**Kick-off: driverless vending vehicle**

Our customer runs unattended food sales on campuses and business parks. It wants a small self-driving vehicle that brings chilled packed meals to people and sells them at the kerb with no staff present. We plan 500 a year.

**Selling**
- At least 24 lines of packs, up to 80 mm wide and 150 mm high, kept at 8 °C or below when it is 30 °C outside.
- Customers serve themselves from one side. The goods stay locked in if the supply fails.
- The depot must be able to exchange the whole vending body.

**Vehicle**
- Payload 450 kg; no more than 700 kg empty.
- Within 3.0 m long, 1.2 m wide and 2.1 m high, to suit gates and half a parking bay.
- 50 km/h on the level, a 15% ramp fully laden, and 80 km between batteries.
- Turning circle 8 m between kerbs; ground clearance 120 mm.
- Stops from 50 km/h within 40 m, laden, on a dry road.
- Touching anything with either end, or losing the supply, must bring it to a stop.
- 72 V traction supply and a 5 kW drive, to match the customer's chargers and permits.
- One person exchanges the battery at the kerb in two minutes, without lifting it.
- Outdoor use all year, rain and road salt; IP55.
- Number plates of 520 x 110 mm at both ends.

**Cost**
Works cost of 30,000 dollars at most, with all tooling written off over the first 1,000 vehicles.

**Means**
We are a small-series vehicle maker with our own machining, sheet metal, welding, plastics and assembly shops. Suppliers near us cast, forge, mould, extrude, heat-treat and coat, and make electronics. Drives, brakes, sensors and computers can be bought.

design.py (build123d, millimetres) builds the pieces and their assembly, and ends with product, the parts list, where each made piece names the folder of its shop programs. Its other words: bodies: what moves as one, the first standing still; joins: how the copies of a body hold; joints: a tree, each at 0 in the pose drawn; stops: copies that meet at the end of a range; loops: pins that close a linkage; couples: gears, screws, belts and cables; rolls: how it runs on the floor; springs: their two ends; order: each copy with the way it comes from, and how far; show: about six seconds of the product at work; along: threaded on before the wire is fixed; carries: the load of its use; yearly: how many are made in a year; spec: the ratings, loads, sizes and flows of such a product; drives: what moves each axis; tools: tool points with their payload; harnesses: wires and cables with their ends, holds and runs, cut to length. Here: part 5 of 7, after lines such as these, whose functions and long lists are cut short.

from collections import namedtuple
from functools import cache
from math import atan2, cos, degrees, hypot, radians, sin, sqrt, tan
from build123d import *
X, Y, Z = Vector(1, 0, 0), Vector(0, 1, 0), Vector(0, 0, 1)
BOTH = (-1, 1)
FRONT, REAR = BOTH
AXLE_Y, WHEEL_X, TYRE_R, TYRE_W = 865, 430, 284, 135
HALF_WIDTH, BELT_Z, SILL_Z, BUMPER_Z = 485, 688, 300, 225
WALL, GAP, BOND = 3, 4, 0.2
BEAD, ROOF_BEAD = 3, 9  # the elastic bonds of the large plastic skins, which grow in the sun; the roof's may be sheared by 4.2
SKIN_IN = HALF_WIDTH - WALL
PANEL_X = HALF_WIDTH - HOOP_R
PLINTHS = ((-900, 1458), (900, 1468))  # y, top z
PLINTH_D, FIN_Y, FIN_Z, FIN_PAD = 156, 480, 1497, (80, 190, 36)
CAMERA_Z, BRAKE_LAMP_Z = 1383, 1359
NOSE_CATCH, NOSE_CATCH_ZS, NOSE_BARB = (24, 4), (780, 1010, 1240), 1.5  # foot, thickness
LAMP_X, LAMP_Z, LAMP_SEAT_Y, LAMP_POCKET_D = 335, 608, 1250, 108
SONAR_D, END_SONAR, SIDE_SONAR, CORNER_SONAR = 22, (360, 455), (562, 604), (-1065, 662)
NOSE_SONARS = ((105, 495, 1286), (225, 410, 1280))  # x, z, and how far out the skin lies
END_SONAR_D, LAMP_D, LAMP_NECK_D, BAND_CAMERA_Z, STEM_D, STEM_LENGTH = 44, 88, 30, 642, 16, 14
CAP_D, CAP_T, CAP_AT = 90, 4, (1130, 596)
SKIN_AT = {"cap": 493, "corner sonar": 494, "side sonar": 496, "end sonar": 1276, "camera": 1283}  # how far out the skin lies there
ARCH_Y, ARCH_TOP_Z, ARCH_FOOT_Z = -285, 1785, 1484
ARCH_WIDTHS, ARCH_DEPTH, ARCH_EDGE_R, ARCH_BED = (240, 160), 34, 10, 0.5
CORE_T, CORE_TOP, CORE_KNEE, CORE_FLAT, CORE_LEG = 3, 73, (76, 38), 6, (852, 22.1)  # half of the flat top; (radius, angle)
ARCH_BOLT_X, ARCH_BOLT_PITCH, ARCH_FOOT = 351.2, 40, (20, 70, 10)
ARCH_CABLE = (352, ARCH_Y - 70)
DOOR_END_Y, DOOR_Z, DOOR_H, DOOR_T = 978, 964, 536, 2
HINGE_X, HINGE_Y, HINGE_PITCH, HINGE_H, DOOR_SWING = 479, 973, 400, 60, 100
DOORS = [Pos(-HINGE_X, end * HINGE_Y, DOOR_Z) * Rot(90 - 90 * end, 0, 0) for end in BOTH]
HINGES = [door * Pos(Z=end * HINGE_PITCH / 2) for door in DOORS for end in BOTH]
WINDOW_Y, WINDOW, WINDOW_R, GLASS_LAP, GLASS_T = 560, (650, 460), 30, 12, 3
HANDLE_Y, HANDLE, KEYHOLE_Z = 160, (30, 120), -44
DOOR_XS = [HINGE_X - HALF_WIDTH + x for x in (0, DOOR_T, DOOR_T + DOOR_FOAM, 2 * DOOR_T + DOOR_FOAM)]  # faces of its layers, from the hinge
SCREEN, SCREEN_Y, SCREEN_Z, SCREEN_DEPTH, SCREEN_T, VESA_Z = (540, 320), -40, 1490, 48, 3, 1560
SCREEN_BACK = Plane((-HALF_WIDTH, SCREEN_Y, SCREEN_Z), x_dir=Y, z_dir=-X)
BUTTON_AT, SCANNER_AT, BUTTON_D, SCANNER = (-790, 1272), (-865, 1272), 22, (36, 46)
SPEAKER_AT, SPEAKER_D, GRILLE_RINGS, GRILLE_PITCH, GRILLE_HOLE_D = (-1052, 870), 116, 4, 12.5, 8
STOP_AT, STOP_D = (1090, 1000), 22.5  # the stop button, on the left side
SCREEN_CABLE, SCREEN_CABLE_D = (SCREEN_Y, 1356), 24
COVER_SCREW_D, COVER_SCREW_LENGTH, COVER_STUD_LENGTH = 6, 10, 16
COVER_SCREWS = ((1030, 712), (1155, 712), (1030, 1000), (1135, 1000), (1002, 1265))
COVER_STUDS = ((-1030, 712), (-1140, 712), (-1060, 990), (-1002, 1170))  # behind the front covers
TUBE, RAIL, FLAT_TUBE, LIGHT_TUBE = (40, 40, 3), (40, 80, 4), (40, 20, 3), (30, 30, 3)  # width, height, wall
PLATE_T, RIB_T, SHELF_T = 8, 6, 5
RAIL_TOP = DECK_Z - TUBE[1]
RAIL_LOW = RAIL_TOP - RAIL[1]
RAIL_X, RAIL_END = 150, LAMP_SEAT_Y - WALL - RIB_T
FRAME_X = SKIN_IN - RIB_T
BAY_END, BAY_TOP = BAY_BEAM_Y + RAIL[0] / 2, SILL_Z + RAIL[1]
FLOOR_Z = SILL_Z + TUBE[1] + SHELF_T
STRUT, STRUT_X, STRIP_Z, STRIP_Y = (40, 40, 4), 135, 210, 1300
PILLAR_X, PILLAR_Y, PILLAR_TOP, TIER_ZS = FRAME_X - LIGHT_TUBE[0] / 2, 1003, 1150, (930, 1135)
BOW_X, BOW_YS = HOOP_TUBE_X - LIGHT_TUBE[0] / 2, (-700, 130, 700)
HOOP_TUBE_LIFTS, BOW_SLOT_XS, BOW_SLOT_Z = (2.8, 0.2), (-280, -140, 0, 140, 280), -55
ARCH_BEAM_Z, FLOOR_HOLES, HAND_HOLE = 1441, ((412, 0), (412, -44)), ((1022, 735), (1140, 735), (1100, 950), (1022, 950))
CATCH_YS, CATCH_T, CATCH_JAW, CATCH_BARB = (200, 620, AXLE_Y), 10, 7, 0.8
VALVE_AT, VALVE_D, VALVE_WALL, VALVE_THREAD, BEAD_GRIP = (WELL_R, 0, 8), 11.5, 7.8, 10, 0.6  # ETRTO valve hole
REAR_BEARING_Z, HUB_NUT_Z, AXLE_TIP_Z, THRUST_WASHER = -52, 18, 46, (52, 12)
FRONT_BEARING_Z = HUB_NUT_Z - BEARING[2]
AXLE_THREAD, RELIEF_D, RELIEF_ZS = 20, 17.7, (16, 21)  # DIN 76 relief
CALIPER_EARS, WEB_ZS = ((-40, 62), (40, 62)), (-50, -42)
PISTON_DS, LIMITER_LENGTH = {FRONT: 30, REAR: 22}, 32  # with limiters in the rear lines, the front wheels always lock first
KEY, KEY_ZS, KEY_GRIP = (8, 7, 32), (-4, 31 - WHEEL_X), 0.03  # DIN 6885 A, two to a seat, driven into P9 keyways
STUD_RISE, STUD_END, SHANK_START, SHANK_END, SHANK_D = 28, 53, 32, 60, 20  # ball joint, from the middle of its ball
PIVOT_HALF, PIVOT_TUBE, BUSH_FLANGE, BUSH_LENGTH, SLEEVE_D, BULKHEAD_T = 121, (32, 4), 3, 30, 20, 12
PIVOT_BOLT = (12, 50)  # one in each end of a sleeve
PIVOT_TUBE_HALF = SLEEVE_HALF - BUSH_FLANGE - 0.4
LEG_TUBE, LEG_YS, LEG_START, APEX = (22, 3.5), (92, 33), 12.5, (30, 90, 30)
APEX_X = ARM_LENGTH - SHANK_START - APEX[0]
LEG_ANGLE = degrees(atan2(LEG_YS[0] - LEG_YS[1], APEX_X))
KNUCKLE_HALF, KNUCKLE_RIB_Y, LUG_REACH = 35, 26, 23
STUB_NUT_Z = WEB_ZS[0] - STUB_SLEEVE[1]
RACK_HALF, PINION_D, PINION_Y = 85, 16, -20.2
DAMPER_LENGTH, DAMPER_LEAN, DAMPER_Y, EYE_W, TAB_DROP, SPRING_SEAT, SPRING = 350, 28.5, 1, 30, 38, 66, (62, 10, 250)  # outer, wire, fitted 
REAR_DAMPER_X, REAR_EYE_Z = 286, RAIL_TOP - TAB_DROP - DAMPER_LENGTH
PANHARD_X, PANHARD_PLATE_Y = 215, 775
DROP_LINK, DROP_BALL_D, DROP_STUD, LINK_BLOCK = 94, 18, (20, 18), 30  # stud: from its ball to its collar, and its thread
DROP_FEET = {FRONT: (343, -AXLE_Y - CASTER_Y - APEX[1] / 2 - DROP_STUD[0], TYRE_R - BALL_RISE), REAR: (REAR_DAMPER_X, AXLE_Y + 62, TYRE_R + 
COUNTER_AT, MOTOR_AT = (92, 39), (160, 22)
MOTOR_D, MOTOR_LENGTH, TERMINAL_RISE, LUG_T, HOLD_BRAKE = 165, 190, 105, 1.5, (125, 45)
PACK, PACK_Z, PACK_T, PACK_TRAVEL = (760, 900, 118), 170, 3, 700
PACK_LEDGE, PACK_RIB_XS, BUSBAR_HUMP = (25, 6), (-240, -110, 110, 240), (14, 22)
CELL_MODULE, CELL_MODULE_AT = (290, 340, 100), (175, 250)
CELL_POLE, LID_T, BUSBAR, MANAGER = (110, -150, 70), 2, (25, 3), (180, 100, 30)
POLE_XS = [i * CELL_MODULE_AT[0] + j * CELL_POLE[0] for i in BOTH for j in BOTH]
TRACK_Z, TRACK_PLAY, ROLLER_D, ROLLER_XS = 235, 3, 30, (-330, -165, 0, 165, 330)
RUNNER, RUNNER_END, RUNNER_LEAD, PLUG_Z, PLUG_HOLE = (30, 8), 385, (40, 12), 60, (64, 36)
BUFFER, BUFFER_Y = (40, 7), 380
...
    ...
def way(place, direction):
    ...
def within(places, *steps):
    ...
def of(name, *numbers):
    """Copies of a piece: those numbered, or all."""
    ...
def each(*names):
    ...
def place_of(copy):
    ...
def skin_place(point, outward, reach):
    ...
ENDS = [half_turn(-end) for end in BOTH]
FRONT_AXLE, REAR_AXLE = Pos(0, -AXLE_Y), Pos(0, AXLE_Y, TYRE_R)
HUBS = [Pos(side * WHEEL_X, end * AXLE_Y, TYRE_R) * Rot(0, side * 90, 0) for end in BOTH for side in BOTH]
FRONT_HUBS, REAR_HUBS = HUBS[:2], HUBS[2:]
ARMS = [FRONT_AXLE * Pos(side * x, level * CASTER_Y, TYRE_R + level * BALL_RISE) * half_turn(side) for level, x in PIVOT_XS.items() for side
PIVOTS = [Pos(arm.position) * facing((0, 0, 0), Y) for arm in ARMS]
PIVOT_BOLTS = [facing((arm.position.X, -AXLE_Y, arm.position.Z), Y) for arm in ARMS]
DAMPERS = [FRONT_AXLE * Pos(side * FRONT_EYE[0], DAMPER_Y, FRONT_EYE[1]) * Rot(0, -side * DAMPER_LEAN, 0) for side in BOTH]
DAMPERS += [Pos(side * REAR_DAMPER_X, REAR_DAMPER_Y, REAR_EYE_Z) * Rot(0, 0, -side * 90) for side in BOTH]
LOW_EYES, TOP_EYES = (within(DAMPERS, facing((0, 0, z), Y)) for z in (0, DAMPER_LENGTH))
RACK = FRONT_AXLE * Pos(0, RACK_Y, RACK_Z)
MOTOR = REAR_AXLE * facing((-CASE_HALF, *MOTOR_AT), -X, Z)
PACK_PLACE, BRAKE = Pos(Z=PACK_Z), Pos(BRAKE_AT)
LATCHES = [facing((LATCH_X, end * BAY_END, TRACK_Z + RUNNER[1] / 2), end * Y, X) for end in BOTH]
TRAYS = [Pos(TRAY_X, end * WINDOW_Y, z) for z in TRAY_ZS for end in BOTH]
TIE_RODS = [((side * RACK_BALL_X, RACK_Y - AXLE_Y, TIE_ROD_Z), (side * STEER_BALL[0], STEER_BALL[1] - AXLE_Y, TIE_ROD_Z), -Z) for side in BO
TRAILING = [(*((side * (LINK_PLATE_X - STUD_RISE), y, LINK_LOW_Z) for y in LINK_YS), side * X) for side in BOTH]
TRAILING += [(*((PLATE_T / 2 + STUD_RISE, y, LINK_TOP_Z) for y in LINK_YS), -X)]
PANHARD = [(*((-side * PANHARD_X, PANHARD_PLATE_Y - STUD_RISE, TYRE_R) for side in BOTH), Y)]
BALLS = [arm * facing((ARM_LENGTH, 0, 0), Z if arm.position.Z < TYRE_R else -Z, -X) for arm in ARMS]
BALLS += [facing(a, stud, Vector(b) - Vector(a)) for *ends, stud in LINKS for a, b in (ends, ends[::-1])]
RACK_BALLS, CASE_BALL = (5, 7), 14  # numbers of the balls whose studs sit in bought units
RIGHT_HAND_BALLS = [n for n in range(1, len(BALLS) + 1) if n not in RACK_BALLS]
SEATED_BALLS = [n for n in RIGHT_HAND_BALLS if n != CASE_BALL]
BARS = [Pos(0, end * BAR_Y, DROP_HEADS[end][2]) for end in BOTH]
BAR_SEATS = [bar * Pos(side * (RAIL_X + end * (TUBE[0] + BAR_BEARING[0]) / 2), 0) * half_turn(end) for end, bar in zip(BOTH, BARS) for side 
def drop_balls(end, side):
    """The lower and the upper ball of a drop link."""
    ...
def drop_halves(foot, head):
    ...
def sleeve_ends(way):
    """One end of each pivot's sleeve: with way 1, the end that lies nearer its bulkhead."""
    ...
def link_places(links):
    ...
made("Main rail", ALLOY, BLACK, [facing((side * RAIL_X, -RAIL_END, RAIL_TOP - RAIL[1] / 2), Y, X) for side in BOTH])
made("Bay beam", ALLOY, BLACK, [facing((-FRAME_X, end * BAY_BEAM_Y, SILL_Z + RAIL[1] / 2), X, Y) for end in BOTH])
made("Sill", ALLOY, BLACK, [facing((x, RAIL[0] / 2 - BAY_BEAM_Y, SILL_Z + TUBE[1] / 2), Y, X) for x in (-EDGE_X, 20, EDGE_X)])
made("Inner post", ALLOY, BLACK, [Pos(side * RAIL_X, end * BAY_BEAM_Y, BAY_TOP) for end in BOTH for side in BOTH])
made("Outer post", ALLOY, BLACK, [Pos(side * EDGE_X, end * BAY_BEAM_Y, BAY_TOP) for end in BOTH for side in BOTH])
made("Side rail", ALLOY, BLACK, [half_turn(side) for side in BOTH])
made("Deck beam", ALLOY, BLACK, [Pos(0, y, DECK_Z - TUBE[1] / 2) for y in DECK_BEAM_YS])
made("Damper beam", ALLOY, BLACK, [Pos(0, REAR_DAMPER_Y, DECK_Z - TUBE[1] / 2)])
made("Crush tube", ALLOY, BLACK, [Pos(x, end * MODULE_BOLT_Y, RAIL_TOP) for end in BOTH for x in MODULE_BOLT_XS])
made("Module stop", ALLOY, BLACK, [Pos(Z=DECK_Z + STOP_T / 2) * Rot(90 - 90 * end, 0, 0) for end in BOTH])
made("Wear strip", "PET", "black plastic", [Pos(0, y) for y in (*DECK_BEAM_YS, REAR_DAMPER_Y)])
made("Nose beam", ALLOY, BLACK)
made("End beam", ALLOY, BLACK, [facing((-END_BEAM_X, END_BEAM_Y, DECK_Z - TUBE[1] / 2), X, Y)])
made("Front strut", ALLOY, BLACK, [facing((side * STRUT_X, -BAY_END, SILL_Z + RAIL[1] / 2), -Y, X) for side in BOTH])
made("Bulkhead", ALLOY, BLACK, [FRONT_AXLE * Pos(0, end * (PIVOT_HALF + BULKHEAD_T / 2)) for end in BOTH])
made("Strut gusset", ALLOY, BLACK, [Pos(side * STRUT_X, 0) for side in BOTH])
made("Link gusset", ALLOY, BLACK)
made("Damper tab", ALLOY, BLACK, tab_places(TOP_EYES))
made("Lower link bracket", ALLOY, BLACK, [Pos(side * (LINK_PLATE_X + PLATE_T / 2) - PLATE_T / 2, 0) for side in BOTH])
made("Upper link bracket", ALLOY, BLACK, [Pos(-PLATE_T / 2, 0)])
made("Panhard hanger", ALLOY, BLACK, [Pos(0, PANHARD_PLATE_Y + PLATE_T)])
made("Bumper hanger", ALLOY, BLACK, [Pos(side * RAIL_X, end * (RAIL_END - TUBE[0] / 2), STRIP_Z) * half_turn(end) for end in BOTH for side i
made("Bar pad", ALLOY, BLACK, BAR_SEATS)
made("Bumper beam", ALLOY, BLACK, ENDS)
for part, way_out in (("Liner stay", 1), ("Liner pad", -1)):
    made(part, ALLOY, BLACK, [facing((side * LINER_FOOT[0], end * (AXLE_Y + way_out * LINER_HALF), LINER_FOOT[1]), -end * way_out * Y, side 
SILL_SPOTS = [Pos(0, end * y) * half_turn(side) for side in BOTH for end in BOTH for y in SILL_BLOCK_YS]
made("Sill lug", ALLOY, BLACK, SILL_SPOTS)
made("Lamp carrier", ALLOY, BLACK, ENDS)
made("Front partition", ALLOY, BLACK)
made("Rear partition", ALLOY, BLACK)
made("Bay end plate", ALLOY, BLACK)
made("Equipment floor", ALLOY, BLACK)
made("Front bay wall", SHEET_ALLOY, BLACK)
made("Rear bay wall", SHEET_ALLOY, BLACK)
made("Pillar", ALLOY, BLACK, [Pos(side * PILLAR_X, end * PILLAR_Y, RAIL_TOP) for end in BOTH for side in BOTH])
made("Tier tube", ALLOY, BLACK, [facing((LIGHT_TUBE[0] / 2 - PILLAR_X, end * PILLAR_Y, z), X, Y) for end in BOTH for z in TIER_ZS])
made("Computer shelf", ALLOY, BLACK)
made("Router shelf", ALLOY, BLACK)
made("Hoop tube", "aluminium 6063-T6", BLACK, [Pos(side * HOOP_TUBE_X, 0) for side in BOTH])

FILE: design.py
made("Side frame", ALLOY, BLACK, [Pos(-SKIN_IN, 0)])
made("Left side frame", ALLOY, BLACK, [Pos(FRAME_X, 0)])
SIDE_FRAMES = each("Side frame", "Left side frame")
made("Roof bow", ALLOY, BLACK, [Pos(0, y, roof_z(y)) for y in BOW_YS])
made("Arch beam", ALLOY, BLACK)
made("Arch spacer", ALLOY, BLACK, [Pos(side * ARCH_BOLT_X, ARCH_Y, ARCH_BEAM_Z + RAIL[0] / 2) for side in BOTH])

# Suspension and steering
made("Pivot tube", S355, BLACK, PIVOTS)
made("Wishbone leg", S355, BLACK, within(ARMS, *(Rot(turn, 0, 0) * Pos(0, LEG_YS[0]) * Rot(0, 0, -LEG_ANGLE) * facing((0, 0, 0), X, -Z) for turn in (0, 180))))
made("Apex block", S355, BLACK, [arm * Pos(APEX_X, 0) * Rot(turn, 0, 0) for arm, turn in zip(ARMS, (180, 0, 180, 0))])
made("Wishbone tab", S355, BLACK, [Pos(eye.position) * half_turn(side) * Pos(0, (PLATE_T + end * (EYE_W + PLATE_T)) / 2) for side, eye in zip(BOTH, LOW_EYES) for end in BOTH])
made("Pivot bush", "acetal (POM)", "black plastic", within(PIVOTS, *(facing((0, 0, end * PIVOT_TUBE_HALF), -end * Z) for end in BOTH)))
made("Pivot sleeve", "stainless steel 304", "stainless steel", PIVOTS)
bought("Pivot shim", "hardened washer 12.5 x 36 x 4", "zinc steel", "steel", 28, sleeve_ends(1))
made("Pivot spacer", "stainless steel 304", "stainless steel", sleeve_ends(-1))
flange_bolts("Pivot bolt", *PIVOT_BOLT, within(PIVOT_BOLTS, *(facing((0, 0, end * (PIVOT_HALF + BULKHEAD_T)), end * Z) for end in BOTH)))
made("Knuckle", S355, BLACK, [FRONT_HUBS[0], FRONT_HUBS[1] * Pos(Z=sum(WEB_ZS)) * Rot(0, 180, 0)])
LUG_WAYS = [(-level * side * Z, -level * Y) for level in BOTH for side in BOTH]
made("Knuckle lug", S355, BLACK, [facing(at(ball, 0, 0, STUD_RISE + PLATE_T / 2), *ways) * Pos(Z=-PLATE_T / 2) for ball, ways in zip(BALLS, LUG_WAYS)])
made("Knuckle rib", S355, BLACK, [hub * Pos(0, end * KNUCKLE_RIB_Y) * half_turn(-side) for side, hub in zip(BOTH, FRONT_HUBS) for end in BOTH])
made("Steering arm", S355, BLACK, FRONT_HUBS)
made("Stub axle", "alloy steel 42CrMo4", BLACK, FRONT_HUBS)
made("Stub sleeve", "steel C45", "zinc steel", FRONT_HUBS)
made("Tie rod", S355, BLACK, link_places(TIE_RODS))
made("Trailing link", S355, BLACK, link_places(TRAILING))
made("Panhard rod", S355, BLACK, link_places(PANHARD))
BALL_JOINT = "sealed suspension ball joint, ball 24, right- or left-hand shank M20x1.5 class 10.9 with jam nut, stud 16 taper 1:8, M12"  # the jam nut is drawn on the socket
for part, balls in (("Ball socket", RIGHT_HAND_BALLS), ("Left hand socket", RACK_BALLS)):  # turning a tie rod sets the toe
    bought(part, BALL_JOINT, "blackened steel", "steel", 220, [BALLS[n - 1] for n in balls], threads=[thread(SHANK_D, Pos(SHANK_START, 0), Pos(SHANK_END, 0), male=True, pitch=FINE_PITCH)])
bought("Ball stud", BALL_JOINT, "zinc steel", "steel", 100, BALLS, threads=[thread(12, Pos(Z=STUD_RISE + PLATE_T - 2), Pos(Z=STUD_END), male=True)])
made("Stud seat", "steel C45", "zinc steel", [BALLS[n - 1] for n in SEATED_BALLS])
bought("Ball nut", "all-metal flanged lock nut DIN 6927 M12, class 10", "zinc steel", "steel", 22, within(BALLS, Pos(Z=STUD_RISE + PLATE_T)), threads=[thread(12, Pos(), Pos(Z=14))])
made("Front roll bar", "alloy steel 42CrMo4", BLACK, BARS[:1])
made("Rear roll bar", "alloy steel 42CrMo4", BLACK, BARS[1:])
bought("Bar bearing", "half of a lined pillow block for a 24 anti-roll bar", "aluminium", "aluminium", 90, within(BAR_SEATS, *map(half_turn, BOTH)))
screws("Bar bolt", BAR_BOLTS, BAR_SEATS)
DROPS, STABILISER_LINK = [drop_balls(end, side) for end in BOTH for side in BOTH], "sealed stabiliser link 94, with two ball studs M12"
for k, part in enumerate(("Drop link", "Drop link head")):
    bought(part, STABILISER_LINK, "blackened steel", "steel", 70, [drop_halves(*balls)[k] for balls in DROPS])
bought("Drop link stud", STABILISER_LINK, "zinc steel", "steel", 55, sum(DROPS, []), threads=[thread(12, Pos(Z=DROP_STUD[0]), Pos(Z=sum(DROP_STUD)), male=True)])
TOP_SEAT = Pos(Z=SPRING_SEAT + SPRING[2])
DAMPER = "coil-over damper, 350 between spherical eyes, stroke 70 in front and 80 at the rear with its bump stop squeezed"
bought("Damper body", DAMPER, BLACK, "steel", 1000, DAMPERS[:2])

bought("Rear damper body", DAMPER, BLACK, "steel", 1000, DAMPERS[2:])
bought("Damper rod", DAMPER, "chrome", "steel", 400, DAMPERS, threads=[thread(40, TOP_SEAT, TOP_SEAT * Pos(Z=8), male=True, pitch=FINE_PITCH)])
bought("Spring seat", "threaded spring seat M40 x 1.5", "aluminium", "aluminium", 35, within(DAMPERS, TOP_SEAT), threads=[thread(40, Pos(), Pos(Z=8), pitch=FINE_PITCH)])
bought("Damper ball", DAMPER, "steel", "steel", 40, LOW_EYES + TOP_EYES)
made("Road spring", "spring steel", BLACK, within(DAMPERS, Pos(Z=SPRING_SEAT)))
bolts("Damper bolt", "ISO4017", 12, 65, within(LOW_EYES + TOP_EYES, Pos(Z=EYE_W / 2 + PLATE_T)))
lock_nuts("Damper nut", 12, within(LOW_EYES + TOP_EYES, facing((0, 0, -EYE_W / 2 - PLATE_T), -Z)))
STEERING = "electric steering rack 12 V 350 W, worm 18:1, two angle channels, CAN, safe-stop input, travel 118"
bought("Rack housing", STEERING, "aluminium", "aluminium", 5200, [RACK], [(RACK_BOLTS, FRONT_AXLE, BULKHEAD_T)])
bought("Rack bar", STEERING, "steel", "steel", 1150, [RACK])
bought("Steering pinion", STEERING, "steel", "steel", 400, [RACK * Pos(0, PINION_Y)])
screws("Rack bolt", RACK_BOLTS, [FRONT_AXLE])

# Drive axle
TRANSAXLE = "electric transaxle: motor 72 V 5 kW 65 N m with resolver, holding brake 12 V 60 N m, helical reducer 10:1, bevel differential"
bought("Gear case", TRANSAXLE, "aluminium", "aluminium", 6500, [REAR_AXLE], [(AXLE_BOLTS, hub, PLATE_T) for hub in REAR_HUBS])
bought("Differential", TRANSAXLE, "steel", "steel", 4800, [REAR_AXLE * Rot(0, 90, 0)])
bought("Side gear", TRANSAXLE, "steel", "steel", 350, [REAR_AXLE * Rot(0, side * 90, 0) for side in BOTH])
bought("Countershaft", TRANSAXLE, "steel", "steel", 2000, [REAR_AXLE * facing((0, *COUNTER_AT), X)])
bought("Motor stator", TRANSAXLE, "aluminium", "aluminium", 15000, [MOTOR], [(BOND_SCREW, MOTOR, LUG_T)])
bought("Motor rotor", TRANSAXLE, "steel", "steel", 7500, [MOTOR])
bought("Holding brake", TRANSAXLE, BLACK, "steel", 2800, [MOTOR])
for part in ("Axle tube", "Axle flange", "Bearing housing", "Caliper plate"):
    made(part, S355, BLACK, REAR_HUBS)
for part, outward in (("Axle plate", -1), ("Outer axle plate", 1)):
    made(part, S355, BLACK, [REAR_AXLE * Pos(side * (REAR_DAMPER_X + outward * (EYE_W + PLATE_T) / 2) - PLATE_T / 2, 0) for side in BOTH])
made("Link block", S355, BLACK, [Pos(side * REAR_DAMPER_X, DROP_FEET[REAR][1] - DROP_STUD[0] - LINK_BLOCK / 2, DROP_FEET[REAR][2]) for side in BOTH])
made("Panhard lug", S355, BLACK, [Pos(0, PANHARD_PLATE_Y + PLATE_T, TYRE_R)])
screws("Axle bolt", AXLE_BOLTS, REAR_HUBS)
screws("Bond screw", BOND_SCREW, [MOTOR])
made("Half shaft", "alloy steel 42CrMo4", "blackened steel", REAR_HUBS)
bought("Key", "parallel key DIN 6885 A 8 x 7 x 32", "steel", "steel", 13, within(REAR_HUBS, *(Pos(Z=z) * half_turn(side) for z in KEY_ZS for side in BOTH)))

# Wheels and brakes
for part, grams, rear_grams in (("inner", 150, 270), ("outer", 210, 330)):
    bought(f"Front bearing {part}", "double-row taper roller wheel bearing 29 x 53 x 37, sealed, preset", "steel", "steel", grams, FRONT_HUBS)
    bought(f"Rear bearing {part}", "double-row angular contact wheel bearing 42 x 75 x 37, sealed, preset", "steel", "steel", rear_grams, REAR_HUBS)
bought("Circlip", "internal circlip DIN 472 53 x 2", "blackened steel", "spring steel", 8, within(FRONT_HUBS, facing((0, 0, FRONT_BEARING_Z), -Z)), flexible=True)
bought("Rear circlip", "internal circlip DIN 472 75 x 2.5", "blackened steel", "spring steel", 19, within(REAR_HUBS, Pos(Z=BEARING_BACK_Z)), flexible=True)
made("Thrust washer", "alloy steel 42CrMo4", "blackened steel", REAR_HUBS)
made("Front hub", "steel C45", "blackened steel", FRONT_HUBS)
made("Rear hub", "steel C45", "blackened steel", REAR_HUBS)
AXLE_NUTS = within(HUBS, Pos(Z=HUB_NUT_Z)) + within(FRONT_HUBS, facing((0, 0, STUB_NUT_Z), -Z))  # four hold the hubs, and two the stub axles
bought("Hub nut", "all-metal flanged axle lock nut M20 x 1.5, class 10", "zinc steel", "steel", 85, AXLE_NUTS, threads=[thread(AXLE_THREAD, Pos(), Pos(Z=24), pitch=FINE_PITCH)])
bought("Brake disc", "brake disc 220 x 10, 3 x 112", "#55565a paint", "cast iron", 2700, HUBS)
for part, end, hubs in (("Caliper", FRONT, FRONT_HUBS), ("Rear caliper", REAR, REAR_HUBS)):
    bought(part, f"hydraulic brake caliper, two pistons {PISTON_DS[end]}, with pads", "#d2161e paint", "aluminium", 1500, hubs, [(CALIPER_BOLTS, hubs[0], PLATE_T)])
screws("Caliper bolt", CALIPER_BOLTS, HUBS)
made("Wheel", "aluminium A356", "#1d1e21 paint", HUBS)
bought("Tyre", "tubeless tyre 135/60 R16, 325 kg", "black rubber", "rubber", 5000, HUBS)
VALVES = within(HUBS, facing(VALVE_AT, X))
bought("Tyre valve", "clamp-in tyre valve with seal, for an 11.5 hole in a wall up to 9", "nickel", "brass", 22, VALVES, threads=[thread(VALVE_THREAD, Pos(Z=1 - VALVE_WALL), Pos(Z=-VALVE_WALL - 10), male=True, pitch=1)])
panel_nuts("Valve nut", VALVE_THREAD, within(VALVES, facing((0, 0, -VALVE_WALL), -Z)))
flange_bolts("Wheel bolt", WHEEL_BOLTS.d, WHEEL_BOLTS.length, within(HUBS, *seats(WHEEL_BOLTS)))
made("Brake bracket", "mild steel S235", "zinc steel", [BRAKE])
PUSHER, MASTER = "electric brake actuator 12 V 250 W, ball screw, 2.5 kN, stroke 30, CAN, fail-safe: applies from its own capacitors", "tandem master cylinder 19, with reservoir and four outlets"
bought("Brake pusher", PUSHER, BLACK, "aluminium", 3200, [BRAKE], [(BRAKE_BOLTS, BRAKE, 14)])
bought("Brake rod", PUSHER, "steel", "steel", 260, [BRAKE], threads=[thread(8, Pos(20, 0, BRAKE_AXIS_Z), Pos(34, 0, BRAKE_AXIS_Z), male=True)])
LIMITERS = [facing((x, BRAKE_PORT_Y, BRAKE_AXIS_Z), Y) for x in BRAKE_PORT_XS]
bought("Master cylinder", MASTER, "aluminium", "aluminium", 900, [BRAKE], threads=[thread(10, outlet, outlet * Pos(Z=-10), pitch=1) for outlet in LIMITERS])
bought("Pressure limiter", "brake pressure limiting valve 20 bar, M10 x 1", "zinc steel", "steel", 70, within([BRAKE], *LIMITERS), threads=stem(10, 8))
bought("Brake piston", MASTER, "aluminium", "aluminium", 70, [BRAKE], threads=[thread(8, Pos(20, 0, BRAKE_AXIS_Z), Pos(36, 0, BRAKE_AXIS_Z))])
screws("Brake bolt", BRAKE_BOLTS, [BRAKE])
screws("Brake foot screw", BRAKE_FOOT_SCREWS, [BRAKE])

# Battery
made("Pack tray", SHEET_ALLOY, BLACK, [PACK_PLACE])
made("Pack corner", ALLOY, BLACK, within([PACK_PLACE], *pan_corners(PACK, PACK_T)))
for part in ("Pack ledge", "Pack end ledge"):
    made(part, ALLOY, BLACK, within([PACK_PLACE], *ENDS))
made("Pack rib", ALLOY, BLACK, [PACK_PLACE * facing((x, -PACK[1] / 2, -FLAT_TUBE[1] / 2), Y, X) for x in PACK_RIB_XS])
made("Pack gasket", "foam", "black foam", [PACK_PLACE])
made("Pack lid", SHEET_ALLOY, BLACK, [PACK_PLACE])
made("Pack runner", ALLOY, BLACK, [Pos(0, end * PACK[1] / 2, TRACK_Z + RUNNER[1] / 2) * Rot(90 - 90 * end, 0, 0) for end in BOTH])
bought("Pack buffer", "self-adhesive EPDM foam pad 40 x 7, 60 N at 2 mm", "black foam", "foam", 2, [facing((RUNNER_END, end * BUFFER_Y, PACK_Z + PLUG_Z), -X) for end in BOTH])
VENTS = [PACK_PLACE * facing((PACK[0] / 2, end * VENT_Y, PLUG_Z), X) for end in BOTH]
bought("Pack vent", "battery breather and relief vent M40 x 1.5 with seal, IP67 membrane, opens at 5 kPa", "black plastic", "PBT", 35, VENTS, threads=[thread(VENT_THREAD, Pos(), Pos(Z=-VENT_STEM), male=True, pitch=FINE_PITCH)])
panel_nuts("Vent nut", VENT_THREAD, within(VENTS, facing((0, 0, -PACK_T), -Z)), FINE_PITCH, 7)
bought("Pack handle", "bow handle 120, M6", BLACK, "aluminium", 90, [PACK_PLACE], [(PULL_SCREWS, PACK_PLACE, PACK_T)])
CELLS = [PACK_PLACE * Pos(side * CELL_MODULE_AT[0], end * CELL_MODULE_AT[1], PACK_T) * half_turn(end) for side in BOTH for end in BOTH]
POLES = [thread(POLE_BOLTS.d, Pos(side * CELL_POLE[0], *CELL_POLE[1:]), Pos(side * CELL_POLE[0], CELL_POLE[1], CELL_POLE[2] - POLE_BOLTS.length)) for side in BOTH]
bought("Cell module", "lithium iron phosphate battery module 6S, 19.2 V 140 Ah, with thermistor", "#2f5f9e plastic", "aluminium", 19000, CELLS, [(CELL_BOLTS._replace(heads=CELL_BOLTS.heads[:4]), PACK_PLACE, PACK_T)], threads=POLES)
made("Busbar", "copper", "tin", [PACK_PLACE * Pos(0, y, z - BUSBAR[1]) for x, y, z in POLE_BOLTS.heads[:2]])
bought("Pack fuse", "bolted fuse 150 A 150 V dc", "white plastic", "ceramic", 260, [PACK_PLACE * Pos(POLE_XS[0], 0, PACK_T + CELL_POLE[2])])
bought("Battery manager", "battery management and protection unit 24S 150 A, with insulation monitor, CAN", "aluminium", "aluminium", 700, [PACK_PLACE * Pos(Z=PACK_T)], [(MANAGER_SCREWS, PACK_PLACE, PACK_T)])
bought("Pack plug", "blind-mating battery plug 150 A 120 V, IP67 flange, with signal pins and earthing shell", "aluminium", "aluminium", 240, [PACK_PLACE], [(PLUG_SCREWS, PACK_PLACE, PACK_T)])
bought("Pack socket", "blind-mating battery socket 150 A 120 V, floats 4 mm, with signal pins and earthing shell", "aluminium", "aluminium", 260)
bought("Roller track", "roller track 750 with five rollers 30 and keeper, 150 kg", BLACK, "aluminium", 1900, [half_turn(end) for end in BOTH], [(TRACK_BOLTS, half_turn(FRONT), RIB_T)])
PLUNGER = "key-operated sprung bolt lock M16x1.5 with hold-back and position switch, taper bolt 10, travel 22"
bought("Latch body", PLUNGER, "blackened steel", "steel", 260, LATCHES, threads=[thread(STEM_D, Pos(), Pos(Z=-STEM_LENGTH), male=True, pitch=FINE_PITCH)])
bought("Latch pin", PLUNGER, "steel", "steel", 25, LATCHES)
panel_nuts("Latch nut", STEM_D, within(LATCHES, facing((0, 0, -RIB_T), -Z)), FINE_PITCH, 8)
for part, row in (("Lid screw", LID_SCREWS), ("Cell bolt", CELL_BOLTS), ("Manager screw", MANAGER_SCREWS), ("Pole bolt", POLE_BOLTS), ("Pull screw", PULL_SCREWS), ("Plug screw", PLUG_SCREWS)):
    screws(part, row, [PACK_PLACE])
screws("Socket screw", SOCKET_SCREWS)
screws("Track bolt", TRACK_BOLTS, ENDS)

# Electrics
for part, what, finish, grams in (
    ("Motor controller", "traction motor controller 72 V, 250 A peak, CAN, with a 72 V key input that precharges and watches its dc link, IP67", "aluminium", 3800),
    ("Main breaker", "dc circuit breaker 125 A 125 V, two poles, with a lockable rotary knob and fused taps of 15, 15 and 3 A, in an IP65 case", "dark grey plastic", 1300),
    ("Contactor", "sealed contactor 200 A 100 V, coil 12 V 6 W", "black plastic", 480),
    ("Converter 12 V", "isolated dc converter 72 V to 13.8 V, 800 W, IP67", "aluminium", 2200),
    ("Converter 24 V", "isolated dc converter 72 V to 24 V, 500 W, outputs fused 5 A and 10 A, enable input, IP67", "aluminium", 2000),
    ("Fuse box", "sealed fuse box 12 V, 6 ways with ground bus", "black plastic", 600),
    ("Standby battery", "sealed lead battery 12 V 26 Ah in its carrier, with 80 A fuse", "dark grey plastic", 8800),
    ("Battery switch", "battery master switch 12 V 200 A, with a lockable knob and a cut-out at 11.8 V when parked, IP67", "black plastic", 600),
    ("Computer", "fanless driving computer 12 V 120 W with Ethernet switch, two isolated CAN ports, GMSL links and fused outputs, IP67", "dark grey paint", 6200),
    ("Router", "5G router with RTK receiver and inertial unit, 12 V 15 W, IP67", "dark grey paint", 900),
    ("Text panel", "LED text panel 640 x 120, 12 V 25 W, RS485", "black plastic", 1500),
):
    bought(part, what, finish, "ABS" if "plastic" in finish else "aluminium", grams, [Pos(UNITS[part].at)])
screws("Unit screw", UNIT_SCREWS)
screws("Earth screw", EARTH_SCREW)
made("Cabinet", SHEET_ALLOY, GREY, list(CABINETS))
made("Cabinet corner", ALLOY, GREY, within(CABINETS, *pan_corners(CABINET, CABINET_T)))
made("Cabinet ledge", SHEET_ALLOY, GREY, list(CABINETS))
made("Cabinet gasket", "foam", "black foam", list(CABINETS))
made("Cabinet lid", SHEET_ALLOY, GREY, list(CABINETS))
bought("Grommet", "rubber membrane grommet for a 32 hole in 2 mm sheet", "black rubber", "rubber", 5, within(CABINETS, *(facing((-CABINET[0] / 2, y, GROMMET_Z), X) for y in GROMMET_YS)))
bought("Wall grommet", PIECES["Grommet"]["bought"], "black rubber", "rubber", 5, [facing((x, end * BAY_WALL_Y, z), end * Y) for end, holes in WALL_HOLES.items() for x, z in holes.values()])
bought("Floor grommet", "rubber membrane grommet for a 32 hole in 5 mm sheet", "black rubber", "rubber", 6, [Pos(*spot, FLOOR_Z - SHELF_T) for spot in FLOOR_HOLES])
LIVE_STUDS = list(zip(PORTS["contactor"] + PORTS["controller in"], (-X, Y, -Y, -Y)))
bought("Stud boot", "silicone boot for an M8 stud and its lug", "#e8701a rubber", "rubber", 8, [facing(Vector(UNITS[stud.on].at) + stud.at, Z, out) for stud, out in LIVE_STUDS])
standard("Standoff", f"STANDOFF M3x{STANDOFF_H}", within(CABINETS, *map(Pos, BOARD_HOLES)))
made("Chassis board", "FR4", "green", [CABINETS[0] * Pos(Z=STANDOFF_H)])
made("Vending board", "FR4", "green", [CABINETS[1] * Pos(Z=STANDOFF_H)])
for part, row in (("Cabinet screw", CABINET_SCREWS), ("Cabinet lid screw", CABINET_LID_SCREWS), ("Board screw", BOARD_SCREWS)):
    screws(part, row, CABINETS)

# Body
for part in ("Front bumper", "Rear bumper"):
    made(part, "ASA", WHITE_ASA)
made("Side skirt", "ASA", WHITE_ASA, [half_turn(side) for side in BOTH])
QUARTERS = [f"{side} {end}" for side in ("Right", "Left") for end in ("front", "rear")]
for part in QUARTERS:
    made(f"{part} hoop", "ASA", WHITE_ASA)
made("Front panel", "PC", GLOSS)
made("Nose catch", "ASA", GLOSS, [facing(*nose_point(z), side * X) for side in BOTH for z in NOSE_CATCH_ZS])
made("Nose foot", "ASA", GLOSS)
screws("Foot screw", FOOT_SCREWS)
bought("Nose strip", "self-adhesive EPDM foam strip 10 x 10, 0.65 m", "black foam", "foam", 10, PLACES["Hoop tube"])
made("Rear panel", "PC", GLOSS)
made("Roof", "ASA", GLOSS)
bought("Hoop seal", "EPDM seam strip 4.8 x 11.5, 3.6 m", "black rubber", "rubber", 210, [Pos(side * (PANEL_X + GAP / 2), 0) for side in BOTH])
bought("Hoop joint seal", "white EPDM seam strip 4.8 x 3, 0.12 m", "#f1f0ec rubber", "rubber", 2, [half_turn(side) for side in BOTH])
bought("Roof bead", "polyurethane glazing adhesive, permitted shear 50%, bead 20 x 9, 2.95 m", "black rubber", "rubber", 630, PLACES["Hoop tube"])
bought("Hoop bead", "polyurethane glazing adhesive, bead 17 x 3, 3.4 m", "black rubber", "rubber", 210, [Pos(side * (SKIN_IN - BEAD / 2), 0) for side in BOTH])
for part in ("Front", "Rear"):
    bought(f"{part} seal", f"EPDM seam strip 4.8 x 3, 0.83 m, {part.lower()}", "black rubber", "rubber", 14)
bought("Roof grommet", "rubber membrane grommet for a 16 hole in 3 mm sheet", "black rubber", "rubber", 2, [Pos(*ARCH_CABLE, ARCH_FOOT_Z - WALL)])
made("Lamp band", "ASA", GLOSS)
made("Tail band", "ASA", GLOSS)
made("Panel block", "ASA", WHITE_ASA, [Pos(side * x, y, RAIL_TOP) * Rot(0, 0, turn) * half_turn(side) for side, y, x, turn in BLOCK_SPOTS])
screws("Block screw", BLOCK_SCREWS)
made("Skirt catch", "ASA", WHITE_ASA, [Pos(0, end * y) * half_turn(side) for side in BOTH for end in BOTH for y in CATCH_YS])
made("Sill block", "ASA", WHITE_ASA, SILL_SPOTS)
screws("Sill screw", SILL_SCREWS, SILL_SPOTS)
LINERS = [Pos(0, end * AXLE_Y) * half_turn(side) for end in BOTH for side in BOTH]
made("Wheel liner", "PP", "black plastic", LINERS)
bolts("Liner screw", *LINER_ROWS[0][:3], within(LINERS, *(seat for row in LINER_ROWS for seat in seats(row))), "blackened steel")
made("Corner cap", "ASA", WHITE_ASA, [skin_place((0, *CAP_AT), side * X, SKIN_AT["cap"]) for side in BOTH])
made("Sensor arch", "ASA", WHITE_ASA, [Pos(Z=ARCH_BED)])
made("Arch core", SHEET_ALLOY, BLACK)
made("Arch foot", ALLOY, BLACK, [Pos(side * ARCH_BOLT_X, ARCH_Y, ARCH_FOOT_Z) for side in BOTH])
made("Lidar seat", ALLOY, BLACK, [Pos(0, ARCH_Y, ARCH_TOP_Z - ARCH_DEPTH + CORE_T)])
screws("Arch bolt", ARCH_BOLTS)
screws("Lidar screw", LIDAR_SCREWS)
COVERS = [Pos(-HALF_WIDTH, 0), Pos(SKIN_IN, 0)]
made("Front quarter cover", SHEET_ALLOY, WHITE, COVERS)
for part, place in zip(("Right", "Left"), COVERS):
    made(f"{part} rear quarter cover", SHEET_ALLOY, WHITE, [place])
    made(f"{part} header", SHEET_ALLOY, WHITE, [place])
COVER_SEATS = [facing((side * HALF_WIDTH, *spot), side * X) for side in BOTH for spot in COVER_SCREWS]
bought("Cover screw", "flanged button screw M6 x 10 with locking patch", "blackened steel", "steel", 4, COVER_SEATS, threads=[thread(COVER_SCREW_D, Pos(), Pos(Z=-COVER_SCREW_LENGTH), male=True)])

STUD_SPOTS = [facing((side * SKIN_IN, *spot), -side * X) for side in BOTH for spot in COVER_STUDS]
bought("Cover stud", "flangeless capacitor-discharge weld stud M6 x 16, AlMg3", "aluminium", "aluminium", 1.2, STUD_SPOTS, threads=[thread(COVER_SCREW_D, Pos(), Pos(Z=COVER_STUD_LENGTH), male=True)])
lock_nuts("Cover nut", COVER_SCREW_D, within(STUD_SPOTS, Pos(Z=RIB_T)))
made("Number plate", SHEET_ALLOY, "#dfe3ea paint", ENDS)
screws("Plate screw", PLATE_SCREWS, ENDS)
bought("Contact strip", "safety contact strip 985 on its carrier, two normally closed channels", "black rubber", "aluminium", 900, ENDS, [(STRIP_BOLTS, ENDS[0], TUBE[2])])
screws("Strip bolt", STRIP_BOLTS, ENDS)
made("Screen housing", SHEET_ALLOY, WHITE)
made("Screen corner", ALLOY, WHITE, within([Location(SCREEN_BACK)], *pan_corners(SCREEN, SCREEN_T)))
bought("Display", "outdoor touch screen 24 inch, 12 V 35 W, video and touch over GMSL, VESA 100", "#1f4fa6 plastic", "glass", 4800, takes=[(VESA_SCREWS, Location(), SCREEN_T)])
bought("Cable bush", "rubber cable bush for a 24 hole", "black rubber", "rubber", 4, [facing((-HALF_WIDTH - SCREEN_T, *SCREEN_CABLE), -X)])
screws("Screen bolt", SCREEN_BOLTS)
screws("Display screw", VESA_SCREWS)

# Lamps and sensors
LAMPS = within(ENDS, *(facing((side * LAMP_X, -LAMP_SEAT_Y, LAMP_Z), -Y, X) for side in BOTH))
bought("Headlamp", "round LED headlamp 88, 12 V 10 W, with amber indicator ring 3 W", "chrome", "PC", 320, LAMPS[:2])
bought("Tail lamp", "round LED tail lamp 88, 12 V 4 W, with amber indicator 3 W and reversing light 2 W", "#d01820 plastic", "PC", 180, LAMPS[2:])
screws("Lamp screw", LAMP_SCREWS, ENDS, "blackened steel")
ROOF_SEATS = [Location(brow_seat(FRONT, CAMERA_Z)), Location(brow_seat(REAR, BRAKE_LAMP_Z)), *(Pos(0, *top) for top in PLINTHS), Pos(0, FIN_Y, FIN_Z)]
ROOF_STEM = stem(STEM_D, STEM_LENGTH)
bought("Front camera", "automotive camera, GMSL, IP67", "black plastic", "aluminium", 180, ROOF_SEATS[:1], threads=ROOF_STEM)
bought("Brake lamp", "high LED brake lamp 340, 12 V 3 W", "#d01820 plastic", "PC", 90, ROOF_SEATS[1:2], threads=ROOF_STEM)
bought("Satellite aerial", "GNSS aerial 140", WHITE_ASA, "ASA", 350, ROOF_SEATS[2:4], threads=ROOF_STEM)
bought("Fin aerial", "5G fin aerial", GLOSS, "ASA", 160, ROOF_SEATS[4:], threads=ROOF_STEM)
panel_nuts("Roof nut", STEM_D, within(ROOF_SEATS, facing((0, 0, -WALL), -Z)))
bought("Lidar", "16-line lidar 12 V 9 W, IP67", "#2c2e33 paint", "aluminium", 850, [Pos(0, ARCH_Y, ARCH_TOP_Z + ARCH_BED)], [(LIDAR_SCREWS, Location(), ARCH_DEPTH + ARCH_BED)])
SIDE_SONARS = [skin_place((0, *CORNER_SONAR), side * X, SKIN_AT["corner sonar"]) for side in BOTH]
SIDE_SONARS += [skin_place((0, end * SIDE_SONAR[0], SIDE_SONAR[1]), side * X, SKIN_AT["side sonar"]) for end in BOTH for side in BOTH]
SIDE_SONARS += [skin_place((side * x, 0, z), -Y, reach) for x, z, reach in NOSE_SONARS for side in BOTH]
bought("Side sonar", "ultrasonic sensor 22, 12 V, LIN", "dark grey plastic", "PBT", 20, SIDE_SONARS)
bought("End sonar", "long-range ultrasonic sensor 44, 12 V, LIN", "light grey plastic", "PBT", 50, [skin_place((side * END_SONAR[0], 0, END_SONAR[1]), end * Y, SKIN_AT["end sonar"]) for end in BOTH for side in BOTH])
bought("Band camera", "wide-angle camera 22, GMSL, IP67", "black plastic", "aluminium", 25, [skin_place((0, 0, BAND_CAMERA_Z), end * Y, SKIN_AT["camera"]) for end in BOTH])
BUTTONS = [facing((-HALF_WIDTH, *BUTTON_AT), -X), facing((-HALF_WIDTH, *SCANNER_AT), -X, Y), facing((HALF_WIDTH, *STOP_AT), X)]
bought("Call button", "sealed push button 22", "black plastic", "PA6", 30, BUTTONS[:1], threads=stem(BUTTON_D, 14))
bought("Code scanner", "payment code scanner, USB, panel mount 22", "#6b6152 plastic", "PC", 60, BUTTONS[1:2], threads=stem(BUTTON_D, 14))
bought("Stop button", "emergency stop button 22 mm, 40 mm head, twist release, two normally closed contacts, sealed", "red plastic", "PA6", 70, BUTTONS[2:], threads=stem(BUTTON_D, 14))
panel_nuts("Button nut", BUTTON_D, within(BUTTONS, facing((0, 0, -WALL), -Z)))
bought("Speaker", "weatherproof speaker on a sealing flange 116, 4 ohm 5 W", "black plastic", "ABS", 170, [facing((-SKIN_IN, *SPEAKER_AT), -X)])

# Cargo module
for part in ("Box base", "Box shell", "Box side", "Box liner"):
    made(part, SHEET_ALLOY, WHITE)
made("Door frame", "phenolic laminate", WHITE_ASA)
made("Ceiling liner", "ABS", WHITE_ASA)
for part, end in (("Front liner", FRONT), ("Rear liner", REAR)):
    made(part, "ABS", WHITE_ASA, [Pos(0, end * (ROOM_Y + SKIN_T / 2))])
made("Floor foam", "foam", "light grey foam", [Pos(), Pos(Z=ROOM_ZS[1] + SKIN_T - BOX_LOW)])
made("End foam", "foam", "light grey foam", [Pos(0, end * (BOX_Y - SKIN_T - FOAM / 2)) for end in BOTH])
made("Side foam", "foam", "light grey foam")
made("Mullion post", ALLOY, WHITE, [facing((BOX_XS[0] + FLAT_TUBE[1] / 2, 0, BOX_LOW), Z, Y)])
made("Lock keeper", ALLOY, WHITE, [facing((BOX_XS[0] + FLAT_TUBE[1] / 2, end * FLAT_TUBE[0] / 2, DOOR_Z + KEYHOLE_Z), end * Y, Z) for end in BOTH])
made("Corner angle", ALLOY, WHITE, [Pos(BOX_XS[1], end * BOX_Y, BOX_LOW + 43) * Rot(0, 0, 135 - 45 * end) for end in BOTH])
made("Bearer", "ASA", WHITE_ASA, [Pos(x, y, z) for row, z in zip(BEARER_ROWS, (BOX_LOW, ROOM_ZS[1] + SKIN_T)) for x, y, _ in row.heads])
for part, row in zip(("Base screw", "Bearer screw", "Base flange screw", "Flange screw"), BEARER_ROWS + FLANGE_ROWS):
    box_screws(part, row)
screws("Draw screw", DRAW_SCREWS, finish="blackened steel")
screws("Module bolt", MODULE_BOLTS)
made("Module boss", ALLOY, WHITE, [Pos(x, y, BOX_LOW) for x, y, z in MODULE_BOLTS.heads] + [facing((BOX_XS[1], y, z), -X, Z) for x, y, z in DRAW_SCREWS.heads])
MODULE_PLUG = facing((MODULE_SOCKET[0], -BOX_Y, MODULE_SOCKET[1]), -Y)
bought("Module socket", "sealed bulkhead connector M23, 6 poles 20 A", "nickel", "brass", 90, [MODULE_PLUG], threads=stem(BUTTON_D, 38))
panel_nuts("Socket nut", BUTTON_D, [MODULE_PLUG * facing((0, 0, ROOM_Y - BOX_Y), -Z)])
bought("Cooler", "slide-in refrigeration cassette 24 V 180 W with fans and thermostat", GREY, "steel", 13000)
screws("Cooler screw", COOLER_SCREWS)
bought("Shelf light", "LED light bar 1700, 24 V 14 W", "white plastic", "aluminium", 350, [Pos(LIGHT_X, 0, ROOM_ZS[1])])
bought("Door magnets", "twin permanent-magnet lock 24 V 12 W, 2 x 350 N, energised to release, with door contacts", "zinc steel", "steel", 800, takes=[(MAGNET_SCREWS, Location(), DOOR_FRAME_T)])
screws("Magnet screw", MAGNET_SCREWS)
bought("Goods camera", "goods recognition camera with its own processor, 24 V 5 W, CAN, with leads", "black plastic", "aluminium", 160, GOODS_CAMERAS, [(CAMERA_SCREWS, GOODS_CAMERAS[0], DOOR_FRAME_T)])
screws("Camera screw", CAMERA_SCREWS, GOODS_CAMERAS)
made("Door skin", SHEET_ALLOY, WHITE, DOORS)
made("Hinge stile", ALLOY, WHITE, DOORS)
for part, material, finish, faces in (("Door foam", "foam", "light grey foam", DOOR_XS[1:3]), ("Door liner", SHEET_ALLOY, WHITE, DOOR_XS[2:])):
    made(part, material, finish, [Pos(sum(faces) - 2 * HINGE_X, 0) * half_turn(FRONT) * DOORS[1], DOORS[1]])  # turned over for the front door
bought("Door seal", "self-adhesive hollow EPDM sponge seal 10 x 6, 2.85 m, 25 N/m at 2 mm", "black foam", "foam", 30, DOORS)
made("Door armature", "mild steel S235", "zinc steel", within([Pos(Z=MAGNET_Z - DOOR_Z)], *DOORS))
bought("Window", "stepped insulating glass unit 674 x 484 x 21: two toughened panes of 3, low-e, argon, 1.2 W/m2K", "clear", "glass", 5100, DOORS)
DOOR_LATCH = "recessed pull 120 x 30 with a key-operated compression latch, quarter-turn cam 35, 1.5 kN"
CAMS = [handle * KEYHOLE * Rot(90 - 90 * end, 0, 0) for end, handle in zip(BOTH, HANDLES)]
NECK_THREAD = thread(STEM_D, Pos(DOOR_XS[2], 0) * KEYHOLE, Pos(CAM_X - 0.1, 0) * KEYHOLE, male=True, pitch=1)
bought("Door handle", DOOR_LATCH, BLACK, "zinc", 240, HANDLES, [(HANDLE_SCREWS, HANDLES[0], DOOR_T)], threads=[NECK_THREAD])
bought("Door cam", DOOR_LATCH, "zinc steel", "steel", 55, CAMS)
panel_nuts("Handle nut", STEM_D, within(CAMS, facing((DOOR_XS[3], 0, 0), X)))
screws("Handle screw", HANDLE_SCREWS, HANDLES)
DOOR_HINGE = "concealed cranked hinge 60, opens 105 degrees"
bought("Hinge bracket", DOOR_HINGE, "stainless steel", "stainless steel", 130, HINGES)
bought("Hinge leaf", DOOR_HINGE, "stainless steel", "stainless steel", 70, HINGES)
made("Hinge plate", ALLOY, "aluminium", HINGES)
screws("Hinge screw", HINGE_SCREWS, HINGES)
screws("Leaf screw", LEAF_SCREWS, HINGES)
STAY, STAY_PLACES = "sliding door stay 590 with friction brake, 1.5 kN", [Pos(0, end * STAY_FOOT.Y) for end in BOTH]
bought("Stay foot", STAY, "stainless steel", "stainless steel", 65, STAY_PLACES)
made("Stay rail", "ASA", WHITE_ASA, STAY_PLACES)
bought("Stay arm", STAY, "stainless steel", "stainless steel", 220, [facing((STAY_FOOT.X, end * STAY_FOOT.Y), Z, (STAY_PIN.X - STAY_FOOT.X, end * (STAY_PIN.Y - STAY_FOOT.Y))) for end in BOTH])
bought("Stay pin", STAY, "aluminium", "aluminium", 30, [Pos(STAY_PIN.X, end * STAY_PIN.Y) for end in BOTH])
screws("Stay screw", STAY_SCREWS, STAY_PLACES)
LADDERS = [Pos(RACK_X, end * WINDOW_Y + side * RACK_HALF_W) * half_turn(-side) for end in BOTH for side in BOTH]
made("Rack post", "mild steel S235", WHITE, within(LADDERS, *(Pos(side * POST_X, -POST[1] / 2, ROOM_ZS[0]) for side in BOTH)))
made("Tray runner", "mild steel S235", WHITE, within(LADDERS, Pos(Z=ROOM_ZS[0]), Pos(Z=ROOM_ZS[1]) * Rot(0, 180, 0)))
TRAY_SLIDE, SLIDES = "over-travel ball slide 700 x 45 x 18, travel 825, 60 kg a pair, with lock-in (1 kN), release lever and disconnect", within(TRAYS, *TRAY_SLIDES)
bought("Slide channel", TRAY_SLIDE, "zinc steel", "steel", 1200, SLIDES)
bought("Slide rail", TRAY_SLIDE, "zinc steel", "steel", 450, SLIDES)
screws("Slide screw", SLIDE_SCREWS, SLIDES)
made("Tray", SHEET_ALLOY, WHITE, TRAYS)
made("Divider", SHEET_ALLOY, WHITE, within(TRAYS, *(Pos(0, y) for y in DIVIDER_YS)))
screws("Tray screw", TRAY_SCREWS, SLIDES)


# ======== Wiring and brake hoses
HARNESSES, MOUNTS, RAILS = [], [], of("Main rail")
STAND_OUT = {"Deutsch": 26, "Superseal": 20, "M8": 30, "M12": 40, "M23": 64, "SMA": 14, "JST": 2.8, "Micro-Fit": 8, "ring": 11, GLAND: 5}
WIRES = {
    net: wire
    for nets, wire in (
        ("+72V", ("35 mm2 silicone orange", 90)),
        ("-72V", ("35 mm2 silicone black", 90)),
        ("U V W", ("35 mm2 silicone orange", 90)),
        ("+TAP1 +TAP2", ("AWG14 orange", 12)),
        ("-TAP1 -TAP2", ("AWG14 black", 12)),
        ("+PRECHARGE", ("AWG18 orange", 2)),
        ("+BAT +STANDBY", ("16 mm2 silicone red", 58)),
        ("-BAT", ("16 mm2 silicone black", 58)),
        ("+STEER", ("10 mm2 silicone red", 29)),
        ("-STEER", ("10 mm2 silicone black", 29)),
        ("+FEED", ("6 mm2 red", 21)),
        ("-FEED", ("6 mm2 black", 21)),
        ("EARTH", ("10 mm2 silicone green-yellow", 29)),
        ("BOND", ("16 mm2 silicone green-yellow", 29)),
        ("+COOL", ("AWG16 red", 7.5)),
        ("-COOL", ("AWG16 black", 7.5)),
        ("+12V +12V'", ("0.75 mm2 red", 3.5)),
        ("GND'", ("0.75 mm2 black", 3.5)),
        ("GND", ("0.5 mm2 black", 3.5)),
        ("+FRONT +REAR +SCREEN", ("0.5 mm2 red", 2.9)),
        ("+BODY +HOLD +24V +LOAD", ("0.5 mm2 red", 2.2)),
        ("-SCREEN 0V", ("0.5 mm2 black", 2.9)),
        ("LOOP1 LOOP2 LOOP3 LOOP4 ARMED", ("0.5 mm2 yellow", 1.8)),
        ("RETURN1 RETURN2 RETURN", ("0.5 mm2 violet", 1.8)),
        ("HEAD TAIL HOLD", ("0.5 mm2 blue", 1.9)),
        ("LEFT RIGHT BACKUP STOP CONTACTOR LIGHT LOCK SOUND1 SOUND2", ("0.5 mm2 brown", 0.6)),
        ("LIN WAKE DOOR CALL1 CALL2", ("0.35 mm2 white", 0.02)),
    )
    for net in nets.split()
}
COAX, DATA, HOSE = {"kind": "coax", "d": 2.8}, {"kind": "power and data cable", "d": 4.5, "amps": 2}, {"kind": "black PTFE brake hose 6x3", "d": 6}
CORED_DS, CORE_COLOURS = {2: 4.2, 3: 4.5, 4: 4.9, 5: 5.3}, ("brown", "blue", "black", "white", "grey")
THICK_DATA = {**DATA, "d": 5.2, "amps": 2.1}
HEAVY = {"amps": 25, "mm2": 6, "keyed": "DTP size, by its wedge"}
RAIL_LANES = (582, 608, 634)
SIDES, SONAR, ENABLE, LATE_ENABLE = ("right", "left"), "+BODY GND LIN", "ARMED RETURN", "+HOLD HOLD"


class Spot:
    """An end or a hold of a harness: where the bundle is, its direction there, and the nets on its pins."""

    def __init__(self, point, direction, nets=None, **words):
        self.point, self.direction, self.nets, self.words = Vector(point), Vector(direction).normalized(), nets and nets.split(), words
        if "board" not in words:
            words.update({"at": at(Pos(self.point)), "out" if self.is_plug else "along": way(Pos(), self.direction)})
        if self.is_plug:
            self.point += self.direction * STAND_OUT.get(words.get("by", "Micro-Fit").split()[0], 0)

    @property
    def is_plug(self):
        return self.nets is not None and self.words.get("by") != "splice"


def end_on(copy, by, point, out, nets="", **words):
    """Point and out are in the copy's own frame."""
    place = place_of(copy)
    row = Z if by.startswith("ring") else pin_row(Vector(way(place, out)))
    return Spot(at(place, *point), way(place, out), nets, on=copy, by=by, row=list(row), **words)


def plug(socket, nets="", out=None, **words):
    return end_on(f"{socket.on}-1", socket.by, socket.at, out or socket.out, nets, **words)


def behind(copy, by, nets="", depth=STEM_LENGTH, **words):
    """The back of a lamp, sensor or button."""
    return end_on(copy, by, (0, 0, -depth), -Z, nets, **words)


def board_plug(board, pins, ref):
    """A board's plug, and the way out through its grommet."""
    place, k = place_of(f"{board}-1"), list(pins).index(ref)
    start = Spot(at(place, BOARD_PLUG_X, BOARD_PLUG_YS[k], STANDOFF_H), Z, pins[ref], board=f"{board}-1", ref=ref, keyed="by its label")
    return start, at(place, -CABINET[0] / 2, GROMMET_YS[k], GROMMET_Z - STANDOFF_H)


def tie(copy, point, run):
    return Spot(point, run, tie=copy)


def taped(copy, point, run):
    return Spot(point, run, by="tape", on=copy)


def splice(point, run, nets):
    return Spot(point, run, nets, by="splice")


def floor_ties(name, lift):
    return [tie("Equipment floor-1", (*spot, FLOOR_Z + lift), run) for spot, run in FLOOR_TIES[name]]


def mounted(copy, point, normal, run, lift=4):
    """A tie on a mount that is bonded to a face of the copy."""
    MOUNTS.append((copy, facing(point, normal, run)))
    return tie(f"Tie mount-{len(MOUNTS)}", Vector(point) + normal * (TIE_MOUNT[1] + lift), run)


def rail_ties(side, face, lane, *ys):
    """face: 1 outside the main rail, -1 inside it."""
    return [mounted(RAILS[side > 0], (side * (RAIL_X + face * RAIL[0] / 2), y, RAIL_LANES[lane]), side * face * X, Y) for y in ys]


def under_rail(side, y):
    return mounted(RAILS[side > 0], (side * RAIL_X, y, RAIL_LOW), -Z, X)


def through(end, name):
    """The middle of a grommet in a wall of the equipment bay."""
    x, z = WALL_HOLES[end][name]
    return x, end * BAY_WALL_Y, z


def wall_tie(x, z):
    return mounted("Front bay wall-1", (x, -BAY_WALL_Y, z), Y, Z, 5)


def bay_tie(end, name, lift=6):
    """Through the wall, and over the beam behind it."""
    hole = through(end, name)
    return [hole, mounted(of("Bay beam")[end > 0], (hole[0], end * (BAY_END - TIE_MOUNT[0] / 2), BAY_TOP), Z, Y, lift)]


def rack_drop(side, hole, socket):
    """From the bay, along a strut and through the bulkhead's window, down to the steering rack."""
    strut = mounted(of("Front strut")[side > 0], (side * (STRUT_X - 8), -610, SILL_Z + RAIL[1] / 2 + STRUT[1] / 2), Z, Y, 6)
    return [*bay_tie(FRONT, hole), strut, (side * 55, -740, 450), (socket.at.X, -900, 440), mounted("Bulkhead-1", (socket.at.X, -AXLE_Y - PIVOT_HALF, 365), Y, Z, 6)]


def tier_tie(end, level, x):
    return mounted(f"Tier tube-{end + 2 + level}", (x, end * (PILLAR_Y + LIGHT_TUBE[0] / 2), TIER_ZS[level]), end * Y, Z, 4.5)


def roof_ties(side, *ys):
    arc = hoop_tube_path()[2]
    spots = [arc.param_at_point(arc.intersect(across(y))[0]) for y in ys]
    return [mounted(of("Hoop tube")[side > 0], arc @ t + X * side * BOW_X, -side * X, arc % t) for t in spots]


def roof_tape(y):
    return taped("Roof-1", (-180, y, roof_z(y) - 10), Y)


def bow_slot(k, x):
    return x, BOW_YS[k], round(roof_z(BOW_YS[k]) + BOW_SLOT_Z)


def arch_beam_tie(x):
    return mounted("Arch beam-1", (x, ARCH_Y, ARCH_BEAM_Z - RAIL[0] / 2), -Z, Y)


def free_length(start, points, end):
    """The length of a fair curve from one end or hold, through the points, to the next."""
    through = [start.point, *map(Vector, points), end.point]
    leaves = [s.direction * (1 if s.is_plug or s.direction.dot(p - s.point) > 0 else -1) for s, p in ((start, through[1]), (end, through[-2]))]
    wide, close = (Edge.make_spline(through, [leaves[0], -leaves[1]], scale=scale).length for scale in (True, False))
    return round(min(wide, 1.15 * close) + 0.3, 1)
